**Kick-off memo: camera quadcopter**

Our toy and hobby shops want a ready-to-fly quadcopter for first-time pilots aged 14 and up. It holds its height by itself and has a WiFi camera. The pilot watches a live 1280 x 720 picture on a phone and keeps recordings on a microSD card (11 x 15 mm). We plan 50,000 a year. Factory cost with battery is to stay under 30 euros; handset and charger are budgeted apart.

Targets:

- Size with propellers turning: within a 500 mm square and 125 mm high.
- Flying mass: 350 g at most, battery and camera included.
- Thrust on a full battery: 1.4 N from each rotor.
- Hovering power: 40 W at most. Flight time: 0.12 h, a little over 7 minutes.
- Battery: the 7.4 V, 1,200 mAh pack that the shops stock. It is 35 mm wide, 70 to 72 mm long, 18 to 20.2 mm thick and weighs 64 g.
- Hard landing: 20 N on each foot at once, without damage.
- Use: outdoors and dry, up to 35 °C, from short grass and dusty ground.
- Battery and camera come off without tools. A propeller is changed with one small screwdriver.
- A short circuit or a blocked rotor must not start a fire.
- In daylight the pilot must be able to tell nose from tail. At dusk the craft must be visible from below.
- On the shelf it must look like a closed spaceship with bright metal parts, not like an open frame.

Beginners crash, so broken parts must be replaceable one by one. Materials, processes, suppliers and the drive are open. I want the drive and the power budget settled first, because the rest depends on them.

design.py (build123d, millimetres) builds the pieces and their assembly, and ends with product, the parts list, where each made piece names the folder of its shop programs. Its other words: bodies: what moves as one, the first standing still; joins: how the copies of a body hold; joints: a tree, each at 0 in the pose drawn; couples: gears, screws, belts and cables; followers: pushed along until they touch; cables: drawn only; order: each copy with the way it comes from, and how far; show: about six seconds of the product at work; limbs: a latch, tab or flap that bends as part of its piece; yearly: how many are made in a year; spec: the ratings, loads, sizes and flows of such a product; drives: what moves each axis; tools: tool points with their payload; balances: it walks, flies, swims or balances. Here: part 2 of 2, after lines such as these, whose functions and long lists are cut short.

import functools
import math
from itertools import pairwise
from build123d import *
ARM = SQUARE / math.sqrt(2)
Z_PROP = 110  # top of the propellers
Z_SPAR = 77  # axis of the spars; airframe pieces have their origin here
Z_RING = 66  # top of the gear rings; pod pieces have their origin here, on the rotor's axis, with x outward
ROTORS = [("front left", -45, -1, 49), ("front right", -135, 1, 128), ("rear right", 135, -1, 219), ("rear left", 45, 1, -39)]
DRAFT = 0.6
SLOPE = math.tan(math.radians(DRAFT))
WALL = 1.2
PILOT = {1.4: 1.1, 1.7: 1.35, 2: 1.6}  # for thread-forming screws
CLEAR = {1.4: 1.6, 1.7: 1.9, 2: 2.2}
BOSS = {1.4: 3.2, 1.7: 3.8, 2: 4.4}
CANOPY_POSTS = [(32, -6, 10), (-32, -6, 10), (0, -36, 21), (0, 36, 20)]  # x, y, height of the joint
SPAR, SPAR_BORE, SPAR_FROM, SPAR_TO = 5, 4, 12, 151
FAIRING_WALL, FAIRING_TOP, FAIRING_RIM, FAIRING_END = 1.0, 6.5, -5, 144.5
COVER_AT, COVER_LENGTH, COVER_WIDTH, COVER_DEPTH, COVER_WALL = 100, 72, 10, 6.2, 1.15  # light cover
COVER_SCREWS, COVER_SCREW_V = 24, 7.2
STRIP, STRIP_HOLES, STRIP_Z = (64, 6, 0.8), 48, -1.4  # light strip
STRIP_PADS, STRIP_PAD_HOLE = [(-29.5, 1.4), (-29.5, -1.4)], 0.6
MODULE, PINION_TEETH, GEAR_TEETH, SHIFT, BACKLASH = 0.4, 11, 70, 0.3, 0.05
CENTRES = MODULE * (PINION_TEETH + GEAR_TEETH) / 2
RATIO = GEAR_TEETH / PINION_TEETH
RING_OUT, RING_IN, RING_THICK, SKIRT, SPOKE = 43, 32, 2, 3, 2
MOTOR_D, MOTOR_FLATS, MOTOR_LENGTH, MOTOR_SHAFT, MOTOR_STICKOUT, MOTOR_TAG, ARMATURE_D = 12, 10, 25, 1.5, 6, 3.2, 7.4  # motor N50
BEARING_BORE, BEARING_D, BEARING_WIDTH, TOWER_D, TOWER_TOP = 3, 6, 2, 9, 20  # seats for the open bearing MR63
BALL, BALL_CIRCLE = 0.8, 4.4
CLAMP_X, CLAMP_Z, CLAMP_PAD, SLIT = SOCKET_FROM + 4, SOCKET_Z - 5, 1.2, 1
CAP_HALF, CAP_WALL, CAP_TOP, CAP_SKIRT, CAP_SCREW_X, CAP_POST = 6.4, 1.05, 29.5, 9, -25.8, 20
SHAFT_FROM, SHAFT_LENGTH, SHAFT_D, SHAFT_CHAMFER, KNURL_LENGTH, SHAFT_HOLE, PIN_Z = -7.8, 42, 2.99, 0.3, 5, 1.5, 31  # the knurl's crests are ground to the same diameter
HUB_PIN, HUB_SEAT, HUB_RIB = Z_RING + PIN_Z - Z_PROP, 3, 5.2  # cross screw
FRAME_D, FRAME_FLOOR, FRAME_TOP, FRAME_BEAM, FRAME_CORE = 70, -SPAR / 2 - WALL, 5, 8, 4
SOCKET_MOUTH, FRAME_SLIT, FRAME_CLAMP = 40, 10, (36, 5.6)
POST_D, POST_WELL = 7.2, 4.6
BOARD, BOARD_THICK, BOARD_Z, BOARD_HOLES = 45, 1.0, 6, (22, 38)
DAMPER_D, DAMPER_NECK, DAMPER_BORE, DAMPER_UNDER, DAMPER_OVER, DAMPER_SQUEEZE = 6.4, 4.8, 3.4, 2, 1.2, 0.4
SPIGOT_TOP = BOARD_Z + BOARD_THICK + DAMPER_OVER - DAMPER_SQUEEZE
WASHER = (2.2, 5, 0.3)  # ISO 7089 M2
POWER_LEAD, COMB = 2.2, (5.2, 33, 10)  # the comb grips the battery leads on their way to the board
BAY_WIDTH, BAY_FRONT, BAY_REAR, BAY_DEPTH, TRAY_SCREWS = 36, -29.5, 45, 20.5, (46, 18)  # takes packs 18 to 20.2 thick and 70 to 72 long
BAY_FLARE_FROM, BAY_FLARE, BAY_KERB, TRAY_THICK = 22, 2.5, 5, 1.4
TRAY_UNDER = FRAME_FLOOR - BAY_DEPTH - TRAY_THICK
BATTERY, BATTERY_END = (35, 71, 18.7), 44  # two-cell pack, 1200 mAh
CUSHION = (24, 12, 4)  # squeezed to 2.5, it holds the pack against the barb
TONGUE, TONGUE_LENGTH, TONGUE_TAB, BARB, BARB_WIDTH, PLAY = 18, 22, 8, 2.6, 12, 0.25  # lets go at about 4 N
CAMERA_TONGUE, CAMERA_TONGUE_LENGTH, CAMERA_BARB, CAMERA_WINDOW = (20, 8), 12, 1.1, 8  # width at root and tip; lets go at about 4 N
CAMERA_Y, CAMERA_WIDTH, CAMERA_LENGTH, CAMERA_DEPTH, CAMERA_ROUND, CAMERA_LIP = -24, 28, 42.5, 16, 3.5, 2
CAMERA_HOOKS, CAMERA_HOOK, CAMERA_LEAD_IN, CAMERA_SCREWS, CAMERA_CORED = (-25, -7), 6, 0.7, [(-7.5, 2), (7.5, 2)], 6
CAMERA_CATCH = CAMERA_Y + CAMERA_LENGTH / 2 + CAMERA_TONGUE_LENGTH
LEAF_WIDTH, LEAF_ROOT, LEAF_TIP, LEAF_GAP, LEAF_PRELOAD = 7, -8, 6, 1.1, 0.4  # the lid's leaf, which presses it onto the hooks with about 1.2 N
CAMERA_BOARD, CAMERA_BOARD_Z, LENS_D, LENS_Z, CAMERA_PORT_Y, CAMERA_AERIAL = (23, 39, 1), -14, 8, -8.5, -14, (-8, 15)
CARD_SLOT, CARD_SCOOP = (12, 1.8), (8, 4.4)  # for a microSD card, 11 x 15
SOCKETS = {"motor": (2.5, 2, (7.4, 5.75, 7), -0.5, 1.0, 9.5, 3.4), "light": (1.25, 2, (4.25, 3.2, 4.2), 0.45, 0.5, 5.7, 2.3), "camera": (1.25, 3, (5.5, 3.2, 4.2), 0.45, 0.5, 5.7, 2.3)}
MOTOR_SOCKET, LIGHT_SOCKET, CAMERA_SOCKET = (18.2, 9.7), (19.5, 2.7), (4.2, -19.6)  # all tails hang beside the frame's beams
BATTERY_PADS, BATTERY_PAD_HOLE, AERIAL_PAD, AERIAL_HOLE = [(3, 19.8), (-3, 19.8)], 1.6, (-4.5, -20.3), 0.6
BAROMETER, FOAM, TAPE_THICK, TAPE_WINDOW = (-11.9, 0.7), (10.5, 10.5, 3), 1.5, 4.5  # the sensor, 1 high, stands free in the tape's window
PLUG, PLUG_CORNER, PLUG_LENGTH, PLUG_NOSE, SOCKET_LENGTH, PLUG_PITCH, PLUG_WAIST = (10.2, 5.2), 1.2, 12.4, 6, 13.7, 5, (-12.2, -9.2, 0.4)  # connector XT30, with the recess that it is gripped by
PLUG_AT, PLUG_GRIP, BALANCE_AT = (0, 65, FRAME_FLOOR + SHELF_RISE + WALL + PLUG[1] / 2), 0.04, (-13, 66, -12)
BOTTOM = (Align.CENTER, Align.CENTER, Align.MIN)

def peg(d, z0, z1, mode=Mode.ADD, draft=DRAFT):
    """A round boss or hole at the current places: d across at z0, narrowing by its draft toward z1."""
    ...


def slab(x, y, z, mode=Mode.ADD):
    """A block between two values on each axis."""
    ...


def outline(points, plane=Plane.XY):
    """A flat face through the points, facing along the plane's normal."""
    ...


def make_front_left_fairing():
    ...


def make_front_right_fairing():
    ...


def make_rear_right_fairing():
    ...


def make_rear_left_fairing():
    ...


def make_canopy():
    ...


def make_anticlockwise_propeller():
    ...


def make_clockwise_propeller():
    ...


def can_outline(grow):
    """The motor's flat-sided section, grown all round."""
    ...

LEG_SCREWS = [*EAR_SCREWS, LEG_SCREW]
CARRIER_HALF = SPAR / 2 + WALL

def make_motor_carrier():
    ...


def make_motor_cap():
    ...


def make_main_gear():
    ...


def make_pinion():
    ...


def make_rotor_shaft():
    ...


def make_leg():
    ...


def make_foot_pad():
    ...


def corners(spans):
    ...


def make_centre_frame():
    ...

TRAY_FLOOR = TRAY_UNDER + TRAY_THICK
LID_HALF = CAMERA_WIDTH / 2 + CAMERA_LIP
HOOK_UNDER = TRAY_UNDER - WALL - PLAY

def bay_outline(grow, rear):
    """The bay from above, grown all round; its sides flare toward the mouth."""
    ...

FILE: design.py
@functools.cache
def tray_room():
    """The battery bay, open behind, with the walls cut down where the pack is gripped, and the windows over the camera's hooks, which form their ramps."""
    with BuildPart() as room:
        with BuildSketch(Plane.XY.offset(TRAY_FLOOR)):
            add(bay_outline(0, BAY_REAR + 25))
        extrude(amount=BAY_DEPTH + 1, taper=-DRAFT)
        rake = [(BAY_FLARE_FROM + 2, FRAME_FLOOR + 1), (BAY_FLARE_FROM + 9, TRAY_FLOOR + BAY_KERB), (BAY_REAR + 20, TRAY_FLOOR + BAY_KERB), (BAY_REAR + 20, FRAME_FLOOR + 1)]
        extrude(outline(rake, Plane.YZ), 1.5 * BAY_WIDTH, both=True)
        inner, outer = CAMERA_WIDTH / 2 + 0.1, LID_HALF + PLAY
        for y in CAMERA_HOOKS:
            front, rear = y - CAMERA_HOOK / 2 - 0.3, y + CAMERA_HOOK / 2 + 0.3
            window = [(front, HOOK_UNDER - CAMERA_LEAD_IN - 0.1), (y - 1, HOOK_UNDER), (rear, HOOK_UNDER), (rear, TRAY_FLOOR), (front, TRAY_FLOOR)]
            for side in (1, -1):
                extrude(outline(window, Plane.YZ.offset(side * inner)), side * (outer - inner))
    return room.part


@functools.cache
def tray_vents():
    with BuildPart() as vents:
        with BuildSketch(Plane.YZ):
            with Locations((-2, TRAY_FLOOR + BAY_DEPTH / 2 - 0.5)):
                with GridLocations(7, 1, 7, 1):
                    SlotOverall(12, 3.5, rotation=90)
        extrude(amount=BAY_WIDTH, both=True)
    return vents.part


def make_battery_tray():
    with BuildPart() as tray:
        with BuildSketch(Plane.XY.offset(TRAY_UNDER)):
            add(bay_outline(WALL, BAY_REAR))
        extrude(amount=BAY_DEPTH + TRAY_THICK, taper=-DRAFT)
        with BuildSketch(Plane.XY.offset(FRAME_FLOOR)):
            with GridLocations(1, TRAY_SCREWS[1], 1, 2):
                SlotCenterToCenter(TRAY_SCREWS[0], 6.4)
            with Locations(*corners(TRAY_SCREWS)):
                Circle(CLEAR[2] / 2, mode=Mode.SUBTRACT)
        extrude(amount=-1.5)
        for side in (1, -1):
            for y in CAMERA_HOOKS:
                slab((side * (CAMERA_WIDTH / 2 + 0.4), side * (LID_HALF + PLAY + WALL)), (y - CAMERA_HOOK / 2, y + CAMERA_HOOK / 2), (HOOK_UNDER - WALL, TRAY_UNDER))
            stop = CAMERA_Y + CAMERA_LENGTH / 2 + PLAY / 2
            slab((side * (CAMERA_TONGUE[0] / 2 + 0.6), side * (CAMERA_WIDTH / 2 - 0.2)), (stop, stop + WALL), (HOOK_UNDER, TRAY_UNDER))
        add(tray_room(), mode=Mode.SUBTRACT)
        add(tray_vents(), mode=Mode.SUBTRACT)
        with BuildSketch(Plane.XY.offset(TRAY_UNDER)):
            with Locations((0, BATTERY_END)):  # slits that free the battery's catch
                with GridLocations(TONGUE + 1.5, 1, 2, 1):
                    SlotOverall(2 * TONGUE_LENGTH, 1.5, rotation=90)
            with Locations((0, CAMERA_CATCH)):  # takes the camera's barb, and a fingernail behind it
                Rectangle(CAMERA_TONGUE[1] + 2, CAMERA_WINDOW, align=(Align.CENTER, Align.MIN))
            with Locations(*[(side * x, y) for x, y in ((9, -15), (14, 9)) for side in (1, -1)]):  # vents, beside the ways of barb and leaf
                SlotOverall(14, 3.5, rotation=90)
            with Locations(CANOPY_POSTS[3][:2]):  # passes the driver to the canopy's rear screw
                Circle(POST_WELL / 2)
        extrude(amount=TRAY_THICK, mode=Mode.SUBTRACT)
        tip = BATTERY_END + TONGUE_TAB
        slab((-TONGUE / 2, TONGUE / 2), (BATTERY_END - 2, tip), (TRAY_UNDER, TRAY_FLOOR))
        barb = [(BATTERY_END, TRAY_FLOOR), (tip, TRAY_FLOOR), (BATTERY_END + 1.2, TRAY_FLOOR + BARB), (BATTERY_END, TRAY_FLOOR + BARB)]
        extrude(outline(barb, Plane.YZ), BARB_WIDTH / 2, both=True)
        fillet(tray.edges().filter_by(Axis.X).filter_by_position(Axis.Z, TRAY_FLOOR + BARB - 0.01, TRAY_FLOOR + BARB + 0.01), 0.3)  # spares the pack's foil
    return tray.part


def make_battery_cushion():
    with BuildPart() as cushion:
        with BuildSketch():
            RectangleRounded(*CUSHION[:2], 1)
        extrude(amount=CUSHION[2])
    return cushion.part


def make_damper():
    """A grommet that holds the board in its groove, clear of post and screw."""
    with BuildPart() as damper:
        peg(DAMPER_D, -DAMPER_UNDER, 0, draft=0)
        peg(DAMPER_NECK, 0, BOARD_THICK, draft=0)
        peg(DAMPER_D - 0.6, BOARD_THICK, BOARD_THICK + DAMPER_OVER, draft=20)
        peg(DAMPER_BORE, -DAMPER_UNDER, BOARD_THICK + DAMPER_OVER, Mode.SUBTRACT, draft=0)
    return damper.part


def make_barometer_tape():
    """A frame of double-sided foam tape, which holds the dry foam over the sensor and keeps all glue off its vent."""
    with BuildPart() as tape:
        with BuildSketch():
            RectangleRounded(*FOAM[:2], 1)
            RectangleRounded(TAPE_WINDOW, TAPE_WINDOW, 0.5, mode=Mode.SUBTRACT)
        extrude(amount=TAPE_THICK)
    return tape.part


def make_barometer_foam():
    with BuildPart() as foam:
        with BuildSketch():
            RectangleRounded(*FOAM[:2], 1)
        extrude(amount=FOAM[2])
    return foam.part


# ---------------------------------------------------------------- lights
@functools.cache
def cover_trough(wall=0.0):
    with BuildPart() as trough:
        with BuildSketch():
            SlotOverall(COVER_LENGTH - 2 * wall, COVER_WIDTH - 2 * wall)
        extrude(amount=wall - COVER_DEPTH, taper=4)
        fillet(trough.edges().group_by(Axis.Z)[0], 2.2 - wall)
    return trough.part


def make_light_cover():
    with BuildPart() as cover:
        with BuildSketch():
            SlotOverall(COVER_LENGTH + 2, COVER_WIDTH + 2)
            with Locations((0, COVER_SCREW_V / 2)):
                with GridLocations(COVER_SCREWS, 1, 2, 1):
                    SlotCenterToCenter(COVER_SCREW_V, 4.4, rotation=90)
            with Locations((0, COVER_SCREW_V)):
                with GridLocations(COVER_SCREWS, 1, 2, 1):
                    Circle(CLEAR[1.7] / 2, mode=Mode.SUBTRACT)
        extrude(amount=-COVER_WALL)
        add(cover_trough())
        add(cover_trough(COVER_WALL), mode=Mode.SUBTRACT)
        with GridLocations(STRIP_HOLES, 1, 2, 1):
            peg(BOSS[1.4], COVER_WALL - COVER_DEPTH, STRIP_Z - STRIP[2])
            peg(PILOT[1.4], -COVER_DEPTH, 0, Mode.SUBTRACT, draft=0)
    return cover.part


def make_light_strip():
    with BuildPart() as strip:
        with BuildSketch():
            Rectangle(*STRIP[:2])
            with GridLocations(STRIP_HOLES, 1, 2, 1):
                Circle(CLEAR[1.4] / 2, mode=Mode.SUBTRACT)
            with Locations(*STRIP_PADS):
                Circle(STRIP_PAD_HOLE / 2, mode=Mode.SUBTRACT)
        extrude(amount=STRIP[2])
    return strip.part


# ---------------------------------------------------------------- camera
CAMERA_FRONT = Plane.XZ.offset(CAMERA_LENGTH / 2)
MODULE_TOP = CAMERA_BOARD_Z + CAMERA_BOARD[2]
PORT_WIDTH, PORT_HEIGHT, PORT_DEPTH = SOCKETS["camera"][2]
# the camera's own socket, flush with its side, where a finger unplugs the lead
CAMERA_PORT = Plane((CAMERA_WIDTH / 2 - 0.2 - PORT_DEPTH, CAMERA_PORT_Y, MODULE_TOP + PORT_HEIGHT / 2 - SOCKETS["camera"][3]), x_dir=(0, 1, 0), z_dir=(1, 0, 0)).location


@functools.cache
def camera_body(wall=0.0):
    with BuildPart() as body:
        with BuildSketch(Plane.XY.offset(-WALL)):
            RectangleRounded(CAMERA_WIDTH - 2 * wall, CAMERA_LENGTH - 2 * wall, CAMERA_ROUND - wall)
        extrude(amount=wall - CAMERA_DEPTH, taper=1)
        fillet(body.edges().group_by(Axis.Z)[0], 2.5 - wall)
    return body.part


def wall_gap(middle, half, foot):
    """An opening in the case's wall, which flares toward the lid."""
    return [(middle - half, foot), (middle + half, foot), (middle + half + 0.2, -WALL), (middle - half - 0.2, -WALL)]


@functools.cache
def camera_room():
    with BuildPart() as room:
        add(camera_body(WALL))
        with Locations(*CAMERA_SCREWS):
            peg(5.8, -CAMERA_DEPTH, CAMERA_BOARD_Z, Mode.SUBTRACT)
        with BuildSketch(CAMERA_FRONT):
            add(outline(wall_gap(0, LENS_D / 2 + 0.15, LENS_Z)))
            with Locations((0, LENS_Z)):
                Circle(LENS_D / 2 + 0.15)
        extrude(amount=3, both=True)
        extrude(outline(wall_gap(CAMERA_PORT_Y, PORT_WIDTH / 2 + 0.15, MODULE_TOP - 0.15), Plane.YZ.offset(CAMERA_WIDTH / 2)), 3, both=True)
    return room.part


@functools.cache
def card_slot():
    """Passes the card; the scoop in its middle lets a fingertip follow it to the holder."""
    with BuildPart() as slot:
        inside = Plane((0, CAMERA_LENGTH / 2 - WALL - 0.6, MODULE_TOP + CARD_SLOT[1] / 2), x_dir=(1, 0, 0), z_dir=(0, 1, 0))
        with BuildSketch(inside):
            Rectangle(*CARD_SLOT)
        extrude(amount=3)
        with BuildSketch(inside):
            SlotOverall(*CARD_SCOOP)
        extrude(amount=3, taper=-20)
    return slot.part


def make_camera_case():
    under = -WALL - CAMERA_DEPTH
    with BuildPart() as case:
        add(camera_body())
        add(camera_room(), mode=Mode.SUBTRACT)
        add(card_slot(), mode=Mode.SUBTRACT)
        with Locations(*CAMERA_SCREWS):
            peg(3.6, under, CAMERA_BOARD_Z - 1.4, Mode.SUBTRACT)
            peg(CLEAR[1.7], under, CAMERA_BOARD_Z, Mode.SUBTRACT, draft=0)
        with BuildSketch(Plane.XY.offset(under)):  # vents, and the hole for the aerial
            with Locations((0, -10)):
                with GridLocations(1, 4, 1, 4):
                    SlotOverall(16, 1.6)
            with Locations(CAMERA_AERIAL):
                Circle(1)
        extrude(amount=WALL, mode=Mode.SUBTRACT)
    return case.part


def make_camera_lid():
    rear, (root, tip) = CAMERA_LENGTH / 2, CAMERA_TONGUE
    heel, barb, bump = CAMERA_CATCH - CAMERA_Y + PLAY / 2, PLAY + CAMERA_BARB, PLAY + LEAF_PRELOAD
    tongue = [(root / 2, rear), (tip / 2, heel), (tip / 2, heel + 5)]
    with BuildPart() as lid:
        with BuildSketch():
            RectangleRounded(2 * LID_HALF, CAMERA_LENGTH, 2)
            add(outline(tongue + [(-x, y) for x, y in tongue[::-1]]))
            with Locations((0, LEAF_ROOT)):
                Rectangle(LEAF_WIDTH + 2 * LEAF_GAP, LEAF_TIP - LEAF_ROOT + LEAF_GAP, align=(Align.CENTER, Align.MIN), mode=Mode.SUBTRACT)
                Rectangle(LEAF_WIDTH, LEAF_TIP - LEAF_ROOT, align=(Align.CENTER, Align.MIN))
        extrude(amount=-WALL)
        extrude(outline([(heel, 0), (heel + 4, 0), (heel + 0.8, barb), (heel, barb)], Plane.YZ), tip / 2, both=True)
        extrude(outline([(LEAF_TIP - 4.4, 0), (LEAF_TIP, 0), (LEAF_TIP - 1.8, bump), (LEAF_TIP - 2.6, bump)], Plane.YZ), LEAF_WIDTH / 4, both=True)  # drawn as moulded, before the tray bends it
        for side in (1, -1):
            inside = CAMERA_WIDTH / 2 - WALL - 0.1
            slab((side * inside, side * (inside - 1.1)), (CAMERA_PORT_Y + 4.5, rear - CAMERA_ROUND), (-WALL - 1.2, -WALL))  # centres the lid in the case
            lead_in = [(rear - 3, -WALL), (rear, -WALL), (rear, CAMERA_LEAD_IN - WALL)]
            extrude(outline(lead_in, Plane.YZ.offset(side * CAMERA_WIDTH / 2)), side * CAMERA_LIP, mode=Mode.SUBTRACT)
        with BuildSketch(Plane.XY.offset(-WALL)):  # tab that closes the gap over the lens
            with Locations((0, -CAMERA_LENGTH / 2)):
                Rectangle(LENS_D + 0.4, WALL + 0.15, align=(Align.CENTER, Align.MIN))
        extrude(amount=LENS_Z + WALL + 2.8, taper=1.5)
        with Locations(CAMERA_FRONT * Pos(0, LENS_Z)):
            Cylinder(LENS_D / 2 + 0.15, 6, mode=Mode.SUBTRACT)
        with BuildSketch(Plane.XY.offset(-WALL)):  # tab that closes the gap over the socket
            with Locations((CAMERA_WIDTH / 2, CAMERA_PORT_Y)):
                Rectangle(WALL + 0.15, PORT_WIDTH + 0.4, align=(Align.MAX, Align.CENTER))
        extrude(amount=MODULE_TOP + PORT_HEIGHT + WALL + 0.15, taper=1.2)
        with Locations(*CAMERA_SCREWS):
            peg(BOSS[1.7] + 0.4, -WALL, MODULE_TOP)
            peg(PILOT[1.7], CAMERA_BOARD_Z, 0, Mode.SUBTRACT, draft=0)
            peg(CLEAR[1.7], 0, -CAMERA_CORED, Mode.SUBTRACT)
    return lid.part


def make_camera_module():
    top, front, plug = MODULE_TOP, -CAMERA_BOARD[1] / 2, make_plug("camera", PLUG_GRIP)
    with BuildPart() as module:
        with BuildSketch(Plane.XY.offset(CAMERA_BOARD_Z)):
            RectangleRounded(*CAMERA_BOARD[:2], 2)
        extrude(amount=CAMERA_BOARD[2])
        with Locations(*CAMERA_SCREWS):
            peg(CLEAR[1.7], CAMERA_BOARD_Z, top, Mode.SUBTRACT, draft=0)
        slab((-4.5, 4.5), (front, front + 5), (top, 2 * LENS_Z - top))  # sensor
        slab((-9, 6), (front + 7, -1), (top, top + 2.5))  # radio under its can
        slab((-7, 7), (5.5, -front), (top, top + CARD_SLOT[1]))  # card holder
        with Locations(CAMERA_PORT * Pos(0, SOCKETS["camera"][3], -2)):
            Box(PORT_WIDTH, PORT_HEIGHT, PORT_DEPTH + 2, align=BOTTOM)
        add(CAMERA_PORT * plug, mode=Mode.SUBTRACT)
        with Locations(Plane.XZ.offset(-front) * Pos(0, LENS_Z)):
            peg(LENS_D, 0, 8, draft=0)
            peg(LENS_D - 2, 8, 7, Mode.SUBTRACT, draft=55)
    return module.part


# ---------------------------------------------------------------- flight board and plugs
def pin_row(kind):
    pitch, pins = SOCKETS[kind][:2]
    return [pitch * (k - (pins - 1) / 2) for k in range(pins)]


# kind, x, y and turn of each socket, the motors' and lights' in the order of the rotors
BOARD_SOCKETS = [(kind, x, y, math.copysign(90, x)) for kind, at in (("motor", MOTOR_SOCKET), ("light", LIGHT_SOCKET)) for x, y in corners((2 * at[0], 2 * at[1]))] + [("camera", *CAMERA_SOCKET, 0)]


def make_flight_board():
    with BuildPart() as board:
        with BuildSketch():
            RectangleRounded(BOARD, BOARD, 1)
            for d, places in ((DAMPER_NECK, corners(BOARD_HOLES)), (BATTERY_PAD_HOLE, BATTERY_PADS), (AERIAL_HOLE, [AERIAL_PAD])):
                with Locations(*places):
                    Circle(d / 2, mode=Mode.SUBTRACT)
            for kind, x, y, turn in BOARD_SOCKETS:
                with Locations(*[Pos(x, y) * Rot(0, 0, turn) * Pos(pin, 0) for pin in pin_row(kind)]):
                    Circle(SOCKETS[kind][4] / 2, mode=Mode.SUBTRACT)
        extrude(amount=BOARD_THICK)
    return board.part


def make_plug(kind, grip=0.0):
    _, _, (width, depth, height), offset, _, top, _ = SOCKETS[kind]
    with BuildPart() as plug:
        with Locations((0, offset, 0.25 * height)):
            Box(width - 1.2 - grip, depth - 1.2, top - 0.25 * height, align=BOTTOM)
        slab((-0.6, 0.6), (offset, offset + depth / 2), (height / 2, height))  # key
        slab((-width / 2, width / 2), (offset - depth / 2 + 0.6, offset + depth / 2 - 0.6), (top - 0.8, top))
    return plug.part


def make_socket(kind):
    _, _, size, offset, drill, _, tail = SOCKETS[kind]
    plug = make_plug(kind, PLUG_GRIP)
    with BuildPart() as socket:
        with Locations((0, offset)):
            Box(*size, align=BOTTOM)
        add(plug, mode=Mode.SUBTRACT)
        with Locations(*[(pin, 0) for pin in pin_row(kind)]):
            peg(drill - 0.1, -tail, 0, draft=0)
    return socket.part


def plug_outline(shrink):
    """Keyed by two cut corners."""
    x, z, cut = PLUG[0] / 2 - shrink, PLUG[1] / 2 - shrink, PLUG_CORNER
    return outline([(-x, -z), (x - cut, -z), (x, cut - z), (x, z - cut), (x - cut, z), (-x, z)], Plane.XZ)


def make_battery_plug(grip=0.0):
    with BuildPart() as plug:
        extrude(plug_outline(0), PLUG_NOSE - PLUG_LENGTH)
        extrude(plug_outline(0.6 + grip / 2), PLUG_NOSE)
    return plug.part


def make_battery_socket():
    plug = make_battery_plug(PLUG_GRIP)
    with BuildPart() as socket:
        extrude(plug_outline(0), SOCKET_LENGTH)
        slab((-PLUG[0], PLUG[0]), PLUG_WAIST[:2], (-PLUG[1], PLUG[1]), Mode.SUBTRACT)
        extrude(plug_outline(PLUG_WAIST[2]), SOCKET_LENGTH)
        add(plug, mode=Mode.SUBTRACT)
    return socket.part


def make_balance_plug():
    with BuildPart() as plug:
        Box(8.2, 7.5, 4, align=(Align.CENTER, Align.MIN, Align.CENTER))
        slab((-4.9, 4.9), (0, 0.9), (-2, 2))
        with GridLocations(5, 1, 2, 1):
            slab((-0.4, 0.4), (1.5, 7.5), (2, 2.7))
    return plug.part


# ---------------------------------------------------------------- other bought parts
def make_battery():
    with BuildPart() as battery:
        Box(*BATTERY, align=(Align.CENTER, Align.MIN, Align.MIN))
        fillet(battery.edges().filter_by(Axis.Y), 3)
    return battery.part


def make_spar():
    with BuildPart() as spar:
        with BuildSketch(Plane.YZ):
            Rectangle(SPAR, SPAR)
            Circle(SPAR_BORE / 2, mode=Mode.SUBTRACT)
        extrude(amount=SPAR_TO - SPAR_FROM)
    return spar.part


def make_motor():
    with BuildPart() as motor:
        extrude(can_outline(0), MOTOR_LENGTH)
        chamfer(motor.edges().group_by(Axis.Z)[0], 0.4)
        peg(3.2, MOTOR_LENGTH, MOTOR_LENGTH + 0.8, draft=0)
        with GridLocations(1, 2 * MOTOR_TAG, 1, 2):
            slab((-0.7, 0.7), (-0.15, 0.15), (MOTOR_LENGTH, MOTOR_LENGTH + 2))
        peg(MOTOR_SHAFT + 0.06, 0, MOTOR_LENGTH + 1, Mode.SUBTRACT, draft=0)
        peg(ARMATURE_D + 0.6, 1.5, MOTOR_LENGTH - 2, Mode.SUBTRACT, draft=0)
    return motor.part


def make_armature():
    with BuildPart() as armature:
        peg(MOTOR_SHAFT, -MOTOR_STICKOUT, MOTOR_LENGTH + 0.8, draft=0)
        chamfer(armature.edges().group_by(Axis.Z)[0], 0.15)
        peg(ARMATURE_D, 2.5, MOTOR_LENGTH - 7, draft=0)  # wound core
        peg(3, MOTOR_LENGTH - 7, MOTOR_LENGTH - 2.1, draft=0)  # commutator
    return armature.part


def make_outer_ring():
    with BuildPart() as ring:
        peg(BEARING_D, 0, BEARING_WIDTH, draft=0)
        chamfer(ring.edges().filter_by(GeomType.CIRCLE), 0.1)
        peg(4.06, 0, BEARING_WIDTH, Mode.SUBTRACT, draft=0)
        for face, way in ((0, 1), (BEARING_WIDTH, -1)):  # the cage lies deeper than the rings
            peg(5.3, face, face + 0.2 * way, Mode.SUBTRACT, draft=0)
        with Locations((0, 0, BEARING_WIDTH / 2)):  # raceway
            Torus(BALL_CIRCLE / 2, BALL / 2 + 0.02, mode=Mode.SUBTRACT)
    return ring.part


def make_inner_ring():
    with BuildPart() as ring:
        peg(4, 0, BEARING_WIDTH, draft=0)
        peg(BEARING_BORE, 0, BEARING_WIDTH, Mode.SUBTRACT, draft=0)
        with Locations((0, 0, BEARING_WIDTH / 2)):  # the row of balls
            Torus(BALL_CIRCLE / 2, BALL / 2)
    return ring.part


def make_washer():
    with BuildPart() as washer:
        peg(WASHER[1], 0, WASHER[2], draft=0)
        peg(WASHER[0], 0, WASHER[2], Mode.SUBTRACT, draft=0)
    return washer.part


@functools.cache
def make_screw(d, length):
    """A pan-head screw for plastics, with a cross recess."""
    side = [(0, -length), (0.1 * d, -length), (d / 2, 0.8 * d - length), (d / 2, 0), (0.95 * d, 0), (0.95 * d, 0.48 * d), (0.65 * d, 0.83 * d), (0, 0.83 * d)]
    with BuildPart() as screw:
        revolve(outline(side, Plane.XZ), Axis.Z)
        for turn in (0, 90):
            extrude(outline([(-0.5 * d, 0.83 * d), (-0.15 * d, 0.25 * d), (0.15 * d, 0.25 * d), (0.5 * d, 0.83 * d)], Plane.XZ.rotated((0, 0, turn))), 0.11 * d, both=True, mode=Mode.SUBTRACT)
    return screw.part


# ---------------------------------------------------------------- places
AIRFRAME = Pos(0, 0, Z_SPAR)
DOWN = Rot(180, 0, 0)
ARMS = [AIRFRAME * Rot(0, 0, heading) for _, heading, _, _ in ROTORS]
WIDE = [-sense for _, _, sense, _ in ROTORS]  # the side of each arm on which its fairing is wide
PODS = [Rot(0, 0, heading) * Pos(ARM, 0, Z_RING) for _, heading, _, _ in ROTORS]
MOTORS = [pod * Pos(-CENTRES, 0, 0) for pod in PODS]
SPINS = [pod * Rot(0, 0, blades - heading) for pod, (_, heading, _, blades) in zip(PODS, ROTORS)]
HUBS = [spin * Pos(0, 0, Z_PROP - Z_RING) for spin in SPINS]
BEARINGS = [pod * Pos(0, 0, z) for pod in PODS for z in (-RING_THICK, TOWER_TOP - BEARING_WIDTH)]
COVERS = [arm * Pos(COVER_AT, 0, FAIRING_RIM) * Rot(0, 0, 90 - 90 * wide) for arm, wide in zip(ARMS, WIDE)]
STRIPS = [arm * Pos(COVER_AT, 0, FAIRING_RIM + STRIP_Z) * DOWN for arm in ARMS]
BOARD_TOP = AIRFRAME * Pos(0, 0, BOARD_Z + BOARD_THICK)
HEADERS = [BOARD_TOP * Pos(x, y, 0) * Rot(0, 0, turn) for _, x, y, turn in BOARD_SOCKETS]
CAMERA = AIRFRAME * Pos(0, CAMERA_Y, TRAY_UNDER - PLAY)
PROP_SCREWS = [hub * Pos(0, sense * HUB_SEAT, HUB_PIN) * Rot(-90 * sense, 0, 0) for hub, (_, _, sense, _) in zip(HUBS, ROTORS)]
POD_CLAMPS = [pod * Pos(CLAMP_X, CARRIER_HALF, CLAMP_Z) * Rot(-90, 0, 0) for pod in PODS]
FAIRINGS = [f"{name.capitalize()} fairing-1" for name, *_ in ROTORS]
PROPELLERS = [f"{name.capitalize()} propeller-1" for name, *_ in ROTORS]
# A motor's hand is seen on its shaft end, here from below. That view and the one mesh each reverse it, so a motor has the hand of its propeller seen from above.
MOTOR_NAMES = [f"{'Anticlockwise' if sense > 0 else 'Clockwise'} motor-{k // 2 + 1}" for k, (_, _, sense, _) in enumerate(ROTORS)]
ARMATURES = [name.replace("motor", "armature") for name in MOTOR_NAMES]


def at(place, x=0, y=0, z=0):
    return [round(v, 3) for v in (place * Pos(x, y, z)).position]


def along(place, x, y, z):
    return [round(v, 5) for v in (place * Pos(x, y, z)).position - place.position]


def copies(name, k=None, each=1):
    """The copies of a piece that belong to arm k; without k, the first so many."""
    return [f"{name}-{(k or 0) * each + n + 1}" for n in range(each)]


# ---------------------------------------------------------------- wiring
def lead(d, colour, points, first, last):
    """A wire through the points, which leaves and arrives in the given directions."""
    spots = [Vector(*p) for p in points]
    ways = [Vector(*first), *[(b - a).normalized() / (b - a).length + (c - b).normalized() / (c - b).length for a, b, c in zip(spots, spots[1:], spots[2:])], Vector(*last)]
    return {"d": d, "finish": f"{colour} plastic", "through": [["frame", p, [round(v, 4) for v in way.normalized()]] for p, way in zip(points, ways)]}


def plug_pin(k, pin):
    kind = BOARD_SOCKETS[k][0]
    return at(HEADERS[k], pin_row(kind)[pin], SOCKETS[kind][3], SOCKETS[kind][5])


def motor_lead(k, pin):
    """From the plug, down past the board's edge, along one side of the spar and up under the cap to a tag."""
    start, wide = plug_pin(k, pin), WIDE[k]
    sx, sy, y = math.copysign(1, start[0]), math.copysign(1, start[1]), abs(start[1])
    crosses = y > MOTOR_SOCKET[1]
    side = -wide if crosses else wide
    board = [at(AIRFRAME, sx * x, sy * (y + dy), z) for x, dy, z in ((22.2, 0.8, 20), (25.6, 3, 16), (26.5, 5.3, 10.5))]
    root = [(35, 5 * wide, 6.8), (40.5, 2 * wide, 6), (46, 2.5 * side, 4), (54, 4.4 * side, 0.6)] if crosses else [(33, 7.5 * side, 4.2), (42, 5.5 * side, 1.5), (54, 4.5 * side, 0)]
    run = [(u, 4.5 * side, 0) for u in (66, 100, 132, 141)] + [(147, 4.5 * side, 1.8), (151.5, 4.5 * side, 7), (155.5, 4.2 * side, 13), (159.5, 3.6 * side, 15.3)]
    colour = (("white", "black"), ("red", "blue"))[ROTORS[k][2] < 0][pin]
    return lead(1.1, colour, [start, *board, *[at(ARMS[k], *p) for p in root + run], at(MOTORS[k], -0.7, side * MOTOR_TAG, MOTOR_LENGTH + 1.2)], (0, 0, 1), along(ARMS[k], 1, 0, 0))


def light_lead(k, pin):
    """From the plug, over the frame's rim and under the spar to a pad of the strip."""
    start, wide = plug_pin(4 + k, pin), WIDE[k]
    sx, sy, y = math.copysign(1, start[0]), math.copysign(1, start[1]), abs(start[1])
    board = [at(AIRFRAME, sx * x, sy * (y + dy), z) for x, dy, z in ((22, 0.5, 15.5), (25.5, 2, 12), (27.5, 6, 6.5))]
    pad = STRIP_PADS[pin]
    v = 6.5 + 1.2 * (y < LIGHT_SOCKET[1])
    run = [(33, (v + 3.5) * wide, 3), (42, (v + 1) * wide, 0.5), (52, (v - 1) * wide, -2.2), (61, 2.5 * wide - 0.5 * pad[1], -3.6), (67.5, -pad[1], -3.7)]
    return lead(0.8, ("red", "black")[pin], [start, *board, *[at(ARMS[k], *p) for p in run], at(STRIPS[k], *pad)], (0, 0, 1), (0, 0, -1))


def camera_lead(pin):
    """With a plug at each end: from the board, over the frame's rim and down to the socket in the camera's side."""
    step, y = pin_row("camera")[pin], CAMERA_Y + CAMERA_PORT_Y
    over = [at(AIRFRAME, x + step * math.cos(math.radians(twist)), y + step * math.sin(math.radians(twist)), z)
            for x, y, z, twist in ((5, -23.5, 16, 0), (8, -32, 14.5, 20), (13, -39, 5, 50), (17, y - 2, -10, 80), (21.5, y, -31, 90))]
    end = at(CAMERA * CAMERA_PORT, step, SOCKETS["camera"][3], SOCKETS["camera"][5])
    return lead(0.8, ("red", "black", "yellow")[pin], [plug_pin(8, pin), *over, end], (0, 0, 1), (-1, 0, 0))


def power_leads(pole):
    """One pole from the pack to its plug, and from the socket to the board."""
    side, colour, (_, y, z) = 1 - 2 * pole, ("red", "black")[pole], PLUG_AT
    pin = PLUG_PITCH / 2 * side
    pack = [(11 + pin, BATTERY_END, -16), (10 + pin, 62, -17), (7 + pin, y + 12, -15), (3.5 + pin, y + 18, -6), (pin, y + PLUG_LENGTH - PLUG_NOSE, z)]
    comb = [(COMB[0] * side, COMB[1] + step, COMB[2]) for step in (2, -1)]
    board = [(pin, y - SOCKET_LENGTH, z), (4.2 * side, 43, 6.3), *comb, (4 * side, 24.5, 14), (*BATTERY_PADS[pole], BOARD_Z + BOARD_THICK)]
    return [lead(POWER_LEAD, colour, [at(AIRFRAME, *p) for p in pack], (0, 1, 0), (0, -1, 0)), lead(POWER_LEAD, colour, [at(AIRFRAME, *p) for p in board], (0, -1, 0), (0, 0, -1))]


def balance_lead(tap):
    x, y, z = BALANCE_AT
    return lead(1.1, ("red", "white", "black")[tap], [at(AIRFRAME, -9 + 1.3 * (tap - 1), BATTERY_END, z + 2), at(AIRFRAME, x + 2.5 * (tap - 1), y, z)], (0, 1, 0), (0, 1, 0))


# ---------------------------------------------------------------- order of assembly
def put(names, way=None, travel=0):
    step = {"put": [names] if isinstance(names, str) else names}
    return {**step, "from": list(way), "travel": travel} if way else step


ABOVE, BELOW = (0, 0, 1), (0, 0, -1)


def pod_steps(k):
    n, name = k + 1, ROTORS[k][0]
    return [
        {"group": f"{name} spindle", "steps": [put(f"Rotor shaft-{n}"), put(f"Main gear-{n}", BELOW, 8)]},
        {"group": f"{name} pod", "steps": [
            put(f"Motor carrier-{n}"),
            put([f"Bearing outer ring-{2 * n - 1}", f"Bearing inner ring-{2 * n - 1}"], BELOW, 8),
            put([f"Bearing outer ring-{2 * n}", f"Bearing inner ring-{2 * n}"], ABOVE, 5),
            put([MOTOR_NAMES[k], ARMATURES[k], f"Pinion-{n}"], ABOVE, 30), put(f"Motor cap-{n}", ABOVE, 22), put(f"Cap screw-{n}", BELOW, 30),
            # The wheel stays gripped until the propeller and its screw have trapped the spindle.
            put(f"@{name} spindle", BELOW, 45), put(PROPELLERS[k], ABOVE, 20), put(f"Propeller screw-{n}", along(PROP_SCREWS[k], 0, 0, 1), 12),
            put(f"Leg-{n}", BELOW, 10), put(copies("Leg screw", k, 3), ABOVE, 35), put(f"Foot pad-{n}", BELOW, 8)]},
        put(f"Spar-{n}", along(ARMS[k], 1, 0, 0), 20), put(f"Frame clamp screw-{n}", ABOVE, 12),
        put(f"@{name} pod", along(ARMS[k], 1, 0, 0), 20), put(f"Pod clamp screw-{n}", along(ARMS[k], 0, 1, 0), 10),
    ]


def light_steps(k):
    name = f"{ROTORS[k][0]} light"
    return [{"group": name, "steps": [put(f"Light cover-{k + 1}"), put(f"Light strip-{k + 1}", ABOVE, 6), put(copies("Strip screw", k, 2), ABOVE, 8)]},
            put(f"@{name}", BELOW, 10), put(copies("Cover screw", k, 2), BELOW, 12)]


SOCKET_COPIES = [*copies("Motor socket", each=4), *copies("Light socket", each=4), "Camera socket-1"]
PLUG_COPIES = [name.replace("socket", "plug") for name in SOCKET_COPIES]
MOTOR = (f"brushed DC motor N50, flat can 12 x 10 x 25, shaft 1.5, 7.4 V, 42000 rpm, 3 A, 22 W, with its brass pinion on (module {MODULE}, {PINION_TEETH} teeth); "
         "sold in pairs, clockwise (red and blue leads) and anticlockwise (white and black), as seen on the shaft end")
BEARING = "ball bearing MR63, open, 3 x 6 x 2"


def made(folder, material, finish, **more):
    return {"folder": folder, "material": material, "finish": finish, **more}


def bought(name, material, finish, grams):
    return {"bought": name, "material": material, "finish": finish, "grams": grams}


# screw: diameter, length
SCREWS = {"Leg screw": (2, 8), "Tray screw": (2, 6), "Canopy screw": (2, 6), "Board screw": (1.7, 6), "Frame clamp screw": (1.7, 8), "Pod clamp screw": (1.7, 8), "Cap screw": (1.7, 7),
          "Camera screw": (1.7, 7), "Cover screw": (1.7, 5), "Propeller screw": (1.4, 8), "Strip screw": (1.4, 4)}

product = {
    "name": "Camera quadcopter",
    "yearly": 50000,
    "pieces": {
        "Canopy": made("canopy", "ABS", "#c4141e paint"),
        # The fairings' mirror finish is vacuum metallising under lacquer
        **{f"{name.capitalize()} fairing": made(f"{name.replace(' ', '_')}_fairing", "ABS", "chrome") for name, *_ in ROTORS},
        **{f"{name.capitalize()} propeller": made("anticlockwise_propeller" if sense > 0 else "clockwise_propeller", "PP", "#e0181c plastic" if "front" in name else "#2c2c32 plastic") for name, _, sense, _ in ROTORS},
        "Centre frame": made("centre_frame", "ABS", "black plastic"),
        "Battery tray": made("battery_tray", "ABS", "black plastic"),
        "Motor carrier": made("motor_carrier", "PA6", "black plastic"),
        "Motor cap": made("motor_cap", "PA6", "black plastic"),
        "Main gear": made("main_gear", "acetal (POM)", "white plastic"),
        "Rotor shaft": made("rotor_shaft", "steel C45", "nickel"),
        "Leg": made("leg", "PA6", "black plastic"),
        "Foot pad": made("foot_pad", "rubber NR", "black rubber"),
        "Light cover": made("light_cover", "PC", "clear"),
        "Light strip": made("light_strip", "FR4", "white"),
        "Flight board": made("flight_board", "FR4", "green"),
        "Damper": made("damper", "silicone", "grey rubber"),
        "Barometer tape": made("barometer_tape", "foam", "black foam"),
        "Barometer foam": made("barometer_foam", "foam", "black foam"),  # open-cell, without adhesive
        "Battery cushion": made("battery_cushion", "foam", "black foam"),
        "Camera case": made("camera_case", "ABS", "black plastic"),
        "Camera lid": made("camera_lid", "ABS", "black plastic"),
        "Spar": bought("pultruded carbon-fibre square tube 5 x 5, bore 4, 139 long", "carbon fibre", "black plastic", 2.65),
        # Can, armature and pinion are one bought unit.
        **{f"{sense} {part}": bought(MOTOR, "steel", "steel", grams) for sense in ("Clockwise", "Anticlockwise") for part, grams in (("motor", 7), ("armature", 3))},
        "Pinion": bought(MOTOR, "brass", "brass", 0.5),
        "Bearing outer ring": bought(BEARING, "bearing steel", "steel", 0.15),
        "Bearing inner ring": bought(BEARING, "bearing steel", "steel", 0.07),
        "Battery": bought("lithium polymer battery pack 2S, 7.4 V, 1200 mAh, 20C, 71 x 35 x 18.7, with protection board, thermistor and balance lead", "foil pouch, lithium polymer", "silver foil", 64),
        "Battery plug": bought("XT30 battery plug, female, keyed, 15 A", "nylon", "yellow plastic", 0.8),
        "Battery socket": bought("XT30 battery socket, male, keyed, 15 A", "nylon", "yellow plastic", 0.8),
        "Balance plug": bought("JST XH plug, 3 pins", "nylon", "white plastic", 0.3),
        "Camera module": bought("WiFi camera module 1280 x 720 with lens, push-push microSD holder and PicoBlade socket, 5 to 8.4 V, 1.5 W", "circuit board", "dark grey plastic", 8),
        **{f"{use} {half}": bought(f"{series} {half}, {pins} pins", "nylon", "white plastic", grams) for half in ("socket", "plug")
           for use, series, pins, grams in (("Motor", "JST XH 2.5 mm 3 A", 2, 0.25), ("Light", "PicoBlade 1.25 mm 1 A", 2, 0.05), ("Camera", "PicoBlade 1.25 mm 1 A", 3, 0.07))},
        "Board washer": {"bought": "ISO7089 M2"},
        **{name: {"bought": f"TAPPING {d}x{length}"} for name, (d, length) in SCREWS.items()},
    },
    "bodies": {
        "frame": ["Centre frame-1"],
        **{f"{name} rotor": [PROPELLERS[k], *copies("Rotor shaft", k), *copies("Main gear", k), *copies("Propeller screw", k), *copies("Bearing inner ring", k, 2)] for k, (name, *_) in enumerate(ROTORS)},
        **{f"{name} armature": [ARMATURES[k], *copies("Pinion", k)] for k, (name, *_) in enumerate(ROTORS)},
    },

    "joins": [
        *[join for k in range(4) for n in [k + 1] for join in (
            [f"Spar-{n}", "Centre frame-1", "clamp"], [f"Spar-{n}", f"Motor carrier-{n}", "clamp"], [FAIRINGS[k], f"Spar-{n}", "snap"],
            [f"Main gear-{n}", f"Rotor shaft-{n}", "press"], [f"Foot pad-{n}", f"Leg-{n}", "press"],
            [MOTOR_NAMES[k], f"Motor carrier-{n}", "press"],  # on four straight ribs; the pocket's drafted walls stand clear
            *[[ring, f"Motor carrier-{n}", "press"] for ring in copies("Bearing outer ring", k, 2)])],
        *[[socket, "Flight board-1", "solder"] for socket in SOCKET_COPIES],
        *[[plug, socket, "press"] for plug, socket in zip(PLUG_COPIES, SOCKET_COPIES)],
        ["Camera plug-2", "Camera module-1", "press"], ["Battery plug-1", "Battery socket-1", "press"], ["Battery socket-1", "Centre frame-1", "snap"],
        ["Barometer tape-1", "Flight board-1", "glue"], ["Barometer foam-1", "Barometer tape-1", "glue"], ["Battery cushion-1", "Battery tray-1", "glue"],
        ["Battery-1", "Battery tray-1", "snap"], ["Camera lid-1", "Battery tray-1", "snap"],
    ],
    "joints": [
        *[{"name": f"{name} rotor", "type": "hinge", "on": "frame", "moves": f"{name} rotor", "at": at(pod), "axis": [0, 0, sense]} for pod, (name, _, sense, _) in zip(PODS, ROTORS)],
        *[{"name": f"{name} armature", "type": "hinge", "on": "frame", "moves": f"{name} armature", "at": at(motor), "axis": [0, 0, sense]} for motor, (name, _, sense, _) in zip(MOTORS, ROTORS)],
    ],
    "couples": [{"follows": f"{name} armature", "drive": f"{name} rotor", "ratio": -RATIO, "between": [f"Pinion-{k + 1}", f"Main gear-{k + 1}"]} for k, (name, *_) in enumerate(ROTORS)],
    # Each motor gives 2.4 mN m steadily and 4.3 mN m at 32,000 rpm and 3 A; through 70:11 at 92% that is 14 and 25 mN m, at 5,000 rpm.
    # A propeller asks 13 mN m to hover, at 3,700 rpm, and 24 mN m for its full 1.4 N, at 5,000 rpm on a full pack; a half-used one gives 1.2 N.
    # Hovering, a motor loses 3.4 W, and its can runs some 60 K over the air; all that touches it is nylon.
    "drives": [{"joint": f"{name} rotor", "by": [MOTOR_NAMES[k], ARMATURES[k]], "rated": 0.014, "peak": 0.025, "speed": 30000, "brake": False} for k, (name, *_) in enumerate(ROTORS)],
    "limbs": [{"name": "camera leaf", "of": "Camera lid-1", "box": [[-LEAF_WIDTH / 2 - 0.2, LEAF_ROOT, -WALL - 0.2], [LEAF_WIDTH / 2 + 0.2, LEAF_TIP + 0.2, 1]],
               "at": at(CAMERA, 0, LEAF_ROOT, -WALL / 2), "axis": [-1, 0, 0], "range": [0, 3]}],
    "followers": [{"joint": "camera leaf", "between": ["camera leaf", "Battery tray-1"], "toward": -1}],
    "tools": [{"on": "Camera module-1", "at": at(CAMERA, 0, -CAMERA_LENGTH / 2, LENS_Z), "payload_kg": 0}],
    "balances": True,
    # Rails: 7.4 V from the pack (24 A allowed, cut off by its own board on a short; 5 A hovering, 12.5 A flat out) through the 15 A plug, the only disconnect, to pads J10 and J11;
    #        3.3 V, 35 mA, from regulator U5 for controller U1, gyro and accelerometer U2, barometer U3 and radio U4 (wire aerial on J12).
    # Motors, 3 A each: front left Q1 and J1, front right Q2 and J2, rear right Q3 and J3, rear left Q4 and J4, each on a pair of 1.1 mm leads with a flyback diode.
    #        Their currents pass the 10 milliohm shunts R21 to R24, and U1 reads each on an input of its own.
    # Light strips, 35 mA each: Q5 and J5 to J8, each on a pair of 0.8 mm leads. Camera, 0.2 A: J9, with plus, minus and shutter on a lead that unplugs at the camera.
    # Lights and camera lie behind the resettable 0.5 A fuse F1.
    # There are no brakes, encoders or stop button. The firmware, which is written apart, must:
    #   hold each motor's pulse width to 3 A, the plug's rating, and to 2 A in the mean of a minute; blocked and unchecked, it would draw 12.6 A;
    #   take 3 A at under 35% pulse width for 0.3 s as a blocked rotor, and cut Q1 to Q4 until the throttle has been down;
    #   read the pack on R11, R12 and C21, add 75 milliohms times the current, and take the mean of 2 s: under 7.2 V flash the lights, under 7.0 V land, and refuse to take off;
    #   on lost signal level off and land, at 0.5 m/s on the barometer; cut the motors after landing, or on throttle held down.
    "cables": [
        *[wire(k, pin) for wire in (motor_lead, light_lead) for k in range(4) for pin in (0, 1)],
        *power_leads(0), *power_leads(1), *[wire(pin) for wire in (camera_lead, balance_lead) for pin in range(3)],
        # The two aerials, which end free.
        lead(0.9, "grey", [at(BOARD_TOP, *AERIAL_PAD), at(BOARD_TOP, -5, -21.5, 12), at(BOARD_TOP, -8, -37, 17)], ABOVE, (-0.2, -1, 0)),
        lead(1.2, "grey", [at(CAMERA, *CAMERA_AERIAL, CAMERA_BOARD_Z - drop) for drop in (0, 28)], BELOW, BELOW),
    ],
    "order": [
        put("Centre frame-1"), *[step for k in range(4) for step in pod_steps(k)],
        {"group": "board", "steps": [put("Flight board-1"), put(SOCKET_COPIES, ABOVE, 5), put("Barometer tape-1", ABOVE, 10), put("Barometer foam-1", ABOVE, 10), put(copies("Damper", each=4), BELOW, 5)]},
        put("@board", ABOVE, 25), put("Battery socket-1", ABOVE, 25),  # the socket comes on leads that are soldered to the board
        put(copies("Board washer", each=4), ABOVE, 20), put(copies("Board screw", each=4), ABOVE, 20), put(PLUG_COPIES, ABOVE, 12),
        put(FAIRINGS, ABOVE, 15), *[step for k in range(4) for step in light_steps(k)],
        put("Canopy-1", ABOVE, 40), put(copies("Canopy screw", each=4), BELOW, 35),
        {"group": "tray", "steps": [put("Battery tray-1"), put("Battery cushion-1", ABOVE, 20)]}, put("@tray", BELOW, 10), put(copies("Tray screw", each=4), BELOW, 25),
        {"group": "camera", "steps": [put("Camera case-1"), put("Camera module-1", ABOVE, 16), put("Camera lid-1", ABOVE, 15), put(copies("Camera screw", each=2), BELOW, 10)]},
        put("@camera", (0, -1, 0), 55), put("Camera plug-2", (1, 0, 0), 8),
        put("Battery-1", (0, 1, 0), 80), put("Balance plug-1", (0, 1, 0), 10), put("Battery plug-1", (0, 1, 0), 8),  # both plugs come on the pack's leads
    ],
    "show": [
        {"light": True, "seconds": 0.5},
        {"move": {f"{name} rotor": 360 for name, *_ in ROTORS}, "seconds": 1.5},
        {"move": {f"{name} rotor": 2880 for name, *_ in ROTORS}, "seconds": 4, "steady": True},
    ],
    "spec": {"grams": 280, "size": [None, None, Z_PROP], "volts": 7.4, "watts": 40, "run_hours": 0.12,
             "loads": [{"on": propeller, "newtons": 1.4, "way": [0, 0, 1], "at": at(hub)} for propeller, hub in zip(PROPELLERS, HUBS)]},
}

if __name__ == "__main__":
    clockwise, anticlockwise, motor, armature = make_clockwise_propeller(), make_anticlockwise_propeller(), make_motor(), make_armature()
    spar, carrier, cap, gear, pinion, shaft = make_spar(), make_motor_carrier(), make_motor_cap(), make_main_gear(), make_pinion(), make_rotor_shaft()
    leg, pad, cover, strip, damper, outer_ring, inner_ring = make_leg(), make_foot_pad(), make_light_cover(), make_light_strip(), make_damper(), make_outer_ring(), make_inner_ring()
    socket, plug = {kind: make_socket(kind) for kind in SOCKETS}, {kind: make_plug(kind) for kind in SOCKETS}
    screw, washer = {name: make_screw(*size) for name, size in SCREWS.items()}, make_washer()
    assembly = Compound(children=[
        AIRFRAME * make_centre_frame(),  # Centre frame-1
        AIRFRAME * make_canopy(),  # Canopy-1
        *[AIRFRAME * Pos(x, y, z - WALL) * DOWN * screw["Canopy screw"] for x, y, z in CANOPY_POSTS],  # Canopy screw
        *[arm * Pos(SPAR_FROM, 0, 0) * spar for arm in ARMS],  # Spar
        *[arm * Pos(FRAME_CLAMP[0], -wide * FRAME_CLAMP[1], FRAME_TOP) * screw["Frame clamp screw"] for arm, wide in zip(ARMS, WIDE)],  # Frame clamp screw
        ARMS[0] * make_front_left_fairing(),  # Front left fairing-1
        ARMS[1] * make_front_right_fairing(),  # Front right fairing-1
        ARMS[2] * make_rear_right_fairing(),  # Rear right fairing-1
        ARMS[3] * make_rear_left_fairing(),  # Rear left fairing-1
        *[place * cover for place in COVERS],  # Light cover
        *[place * Pos(way * COVER_SCREWS / 2, COVER_SCREW_V, -COVER_WALL) * DOWN * screw["Cover screw"] for place in COVERS for way in (1, -1)],  # Cover screw
        *[place * strip for place in STRIPS],  # Light strip
        *[place * Pos(way * STRIP_HOLES / 2, 0, 0) * DOWN * screw["Strip screw"] for place in STRIPS for way in (1, -1)],  # Strip screw
        *[pod * carrier for pod in PODS],  # Motor carrier
        *[place * screw["Pod clamp screw"] for place in POD_CLAMPS],  # Pod clamp screw
        *[pod * cap for pod in PODS],  # Motor cap
        *[pod * Pos(CAP_SCREW_X, 0, CAP_POST - 1.5) * DOWN * screw["Cap screw"] for pod in PODS],  # Cap screw
        *[place * motor for place in MOTORS[::2]],  # Clockwise motor
        *[place * armature for place in MOTORS[::2]],  # Clockwise armature
        *[place * motor for place in MOTORS[1::2]],  # Anticlockwise motor
        *[place * armature for place in MOTORS[1::2]],  # Anticlockwise armature
        *[place * Pos(0, 0, -MOTOR_STICKOUT) * Rot(0, 0, 180) * pinion for place in MOTORS],  # Pinion
        *[place * outer_ring for place in BEARINGS],  # Bearing outer ring
        *[place * inner_ring for place in BEARINGS],  # Bearing inner ring
        *[pod * gear for pod in PODS],  # Main gear
        *[spin * Pos(0, 0, SHAFT_FROM) * Rot(0, 0, 90 - 90 * sense) * shaft for spin, (_, _, sense, _) in zip(SPINS, ROTORS)],  # Rotor shaft
        HUBS[0] * clockwise,  # Front left propeller-1
        HUBS[1] * anticlockwise,  # Front right propeller-1
        HUBS[2] * clockwise,  # Rear right propeller-1
        HUBS[3] * anticlockwise,  # Rear left propeller-1
        *[place * screw["Propeller screw"] for place in PROP_SCREWS],  # Propeller screw
        *[pod * leg for pod in PODS],  # Leg
        *[pod * Pos(x, y, 0) * screw["Leg screw"] for pod in PODS for x, y in LEG_SCREWS],  # Leg screw
        *[pod * pad for pod in PODS],  # Foot pad
        *[AIRFRAME * Pos(x, y, BOARD_Z) * damper for x, y in corners(BOARD_HOLES)],  # Damper
        AIRFRAME * Pos(0, 0, BOARD_Z) * make_flight_board(),  # Flight board-1
        *[AIRFRAME * Pos(x, y, SPIGOT_TOP) * washer for x, y in corners(BOARD_HOLES)],  # Board washer
        *[AIRFRAME * Pos(x, y, SPIGOT_TOP + WASHER[2]) * screw["Board screw"] for x, y in corners(BOARD_HOLES)],  # Board screw
        BOARD_TOP * Pos(*BAROMETER, 0) * make_barometer_tape(),  # Barometer tape-1
        BOARD_TOP * Pos(*BAROMETER, TAPE_THICK) * make_barometer_foam(),  # Barometer foam-1
        *[place * socket["motor"] for place in HEADERS[:4]],  # Motor socket
        *[place * plug["motor"] for place in HEADERS[:4]],  # Motor plug
        *[place * socket["light"] for place in HEADERS[4:8]],  # Light socket
        *[place * plug["light"] for place in HEADERS[4:8]],  # Light plug
        HEADERS[8] * socket["camera"],  # Camera socket-1
        HEADERS[8] * plug["camera"],  # Camera plug-1
        CAMERA * CAMERA_PORT * plug["camera"],  # Camera plug-2
        AIRFRAME * make_battery_tray(),  # Battery tray-1
        AIRFRAME * Pos(0, BAY_FRONT - SLOPE * BAY_DEPTH / 2, TRAY_FLOOR + BAY_DEPTH / 2) * Rot(DRAFT - 90, 0, 0) * make_battery_cushion(),  # Battery cushion-1
        *[AIRFRAME * Pos(x, y, FRAME_FLOOR - 1.5) * DOWN * screw["Tray screw"] for x, y in corners(TRAY_SCREWS)],  # Tray screw
        AIRFRAME * Pos(0, BATTERY_END - BATTERY[1], TRAY_FLOOR) * make_battery(),  # Battery-1
        AIRFRAME * Pos(*PLUG_AT) * make_battery_plug(),  # Battery plug-1
        AIRFRAME * Pos(*PLUG_AT) * make_battery_socket(),  # Battery socket-1
        AIRFRAME * Pos(*BALANCE_AT) * make_balance_plug(),  # Balance plug-1
        CAMERA * make_camera_lid(),  # Camera lid-1
        CAMERA * make_camera_case(),  # Camera case-1
        CAMERA * make_camera_module(),  # Camera module-1
        *[CAMERA * Pos(x, y, CAMERA_BOARD_Z - 1.4) * DOWN * screw["Camera screw"] for x, y in CAMERA_SCREWS],  # Camera screw
    ])
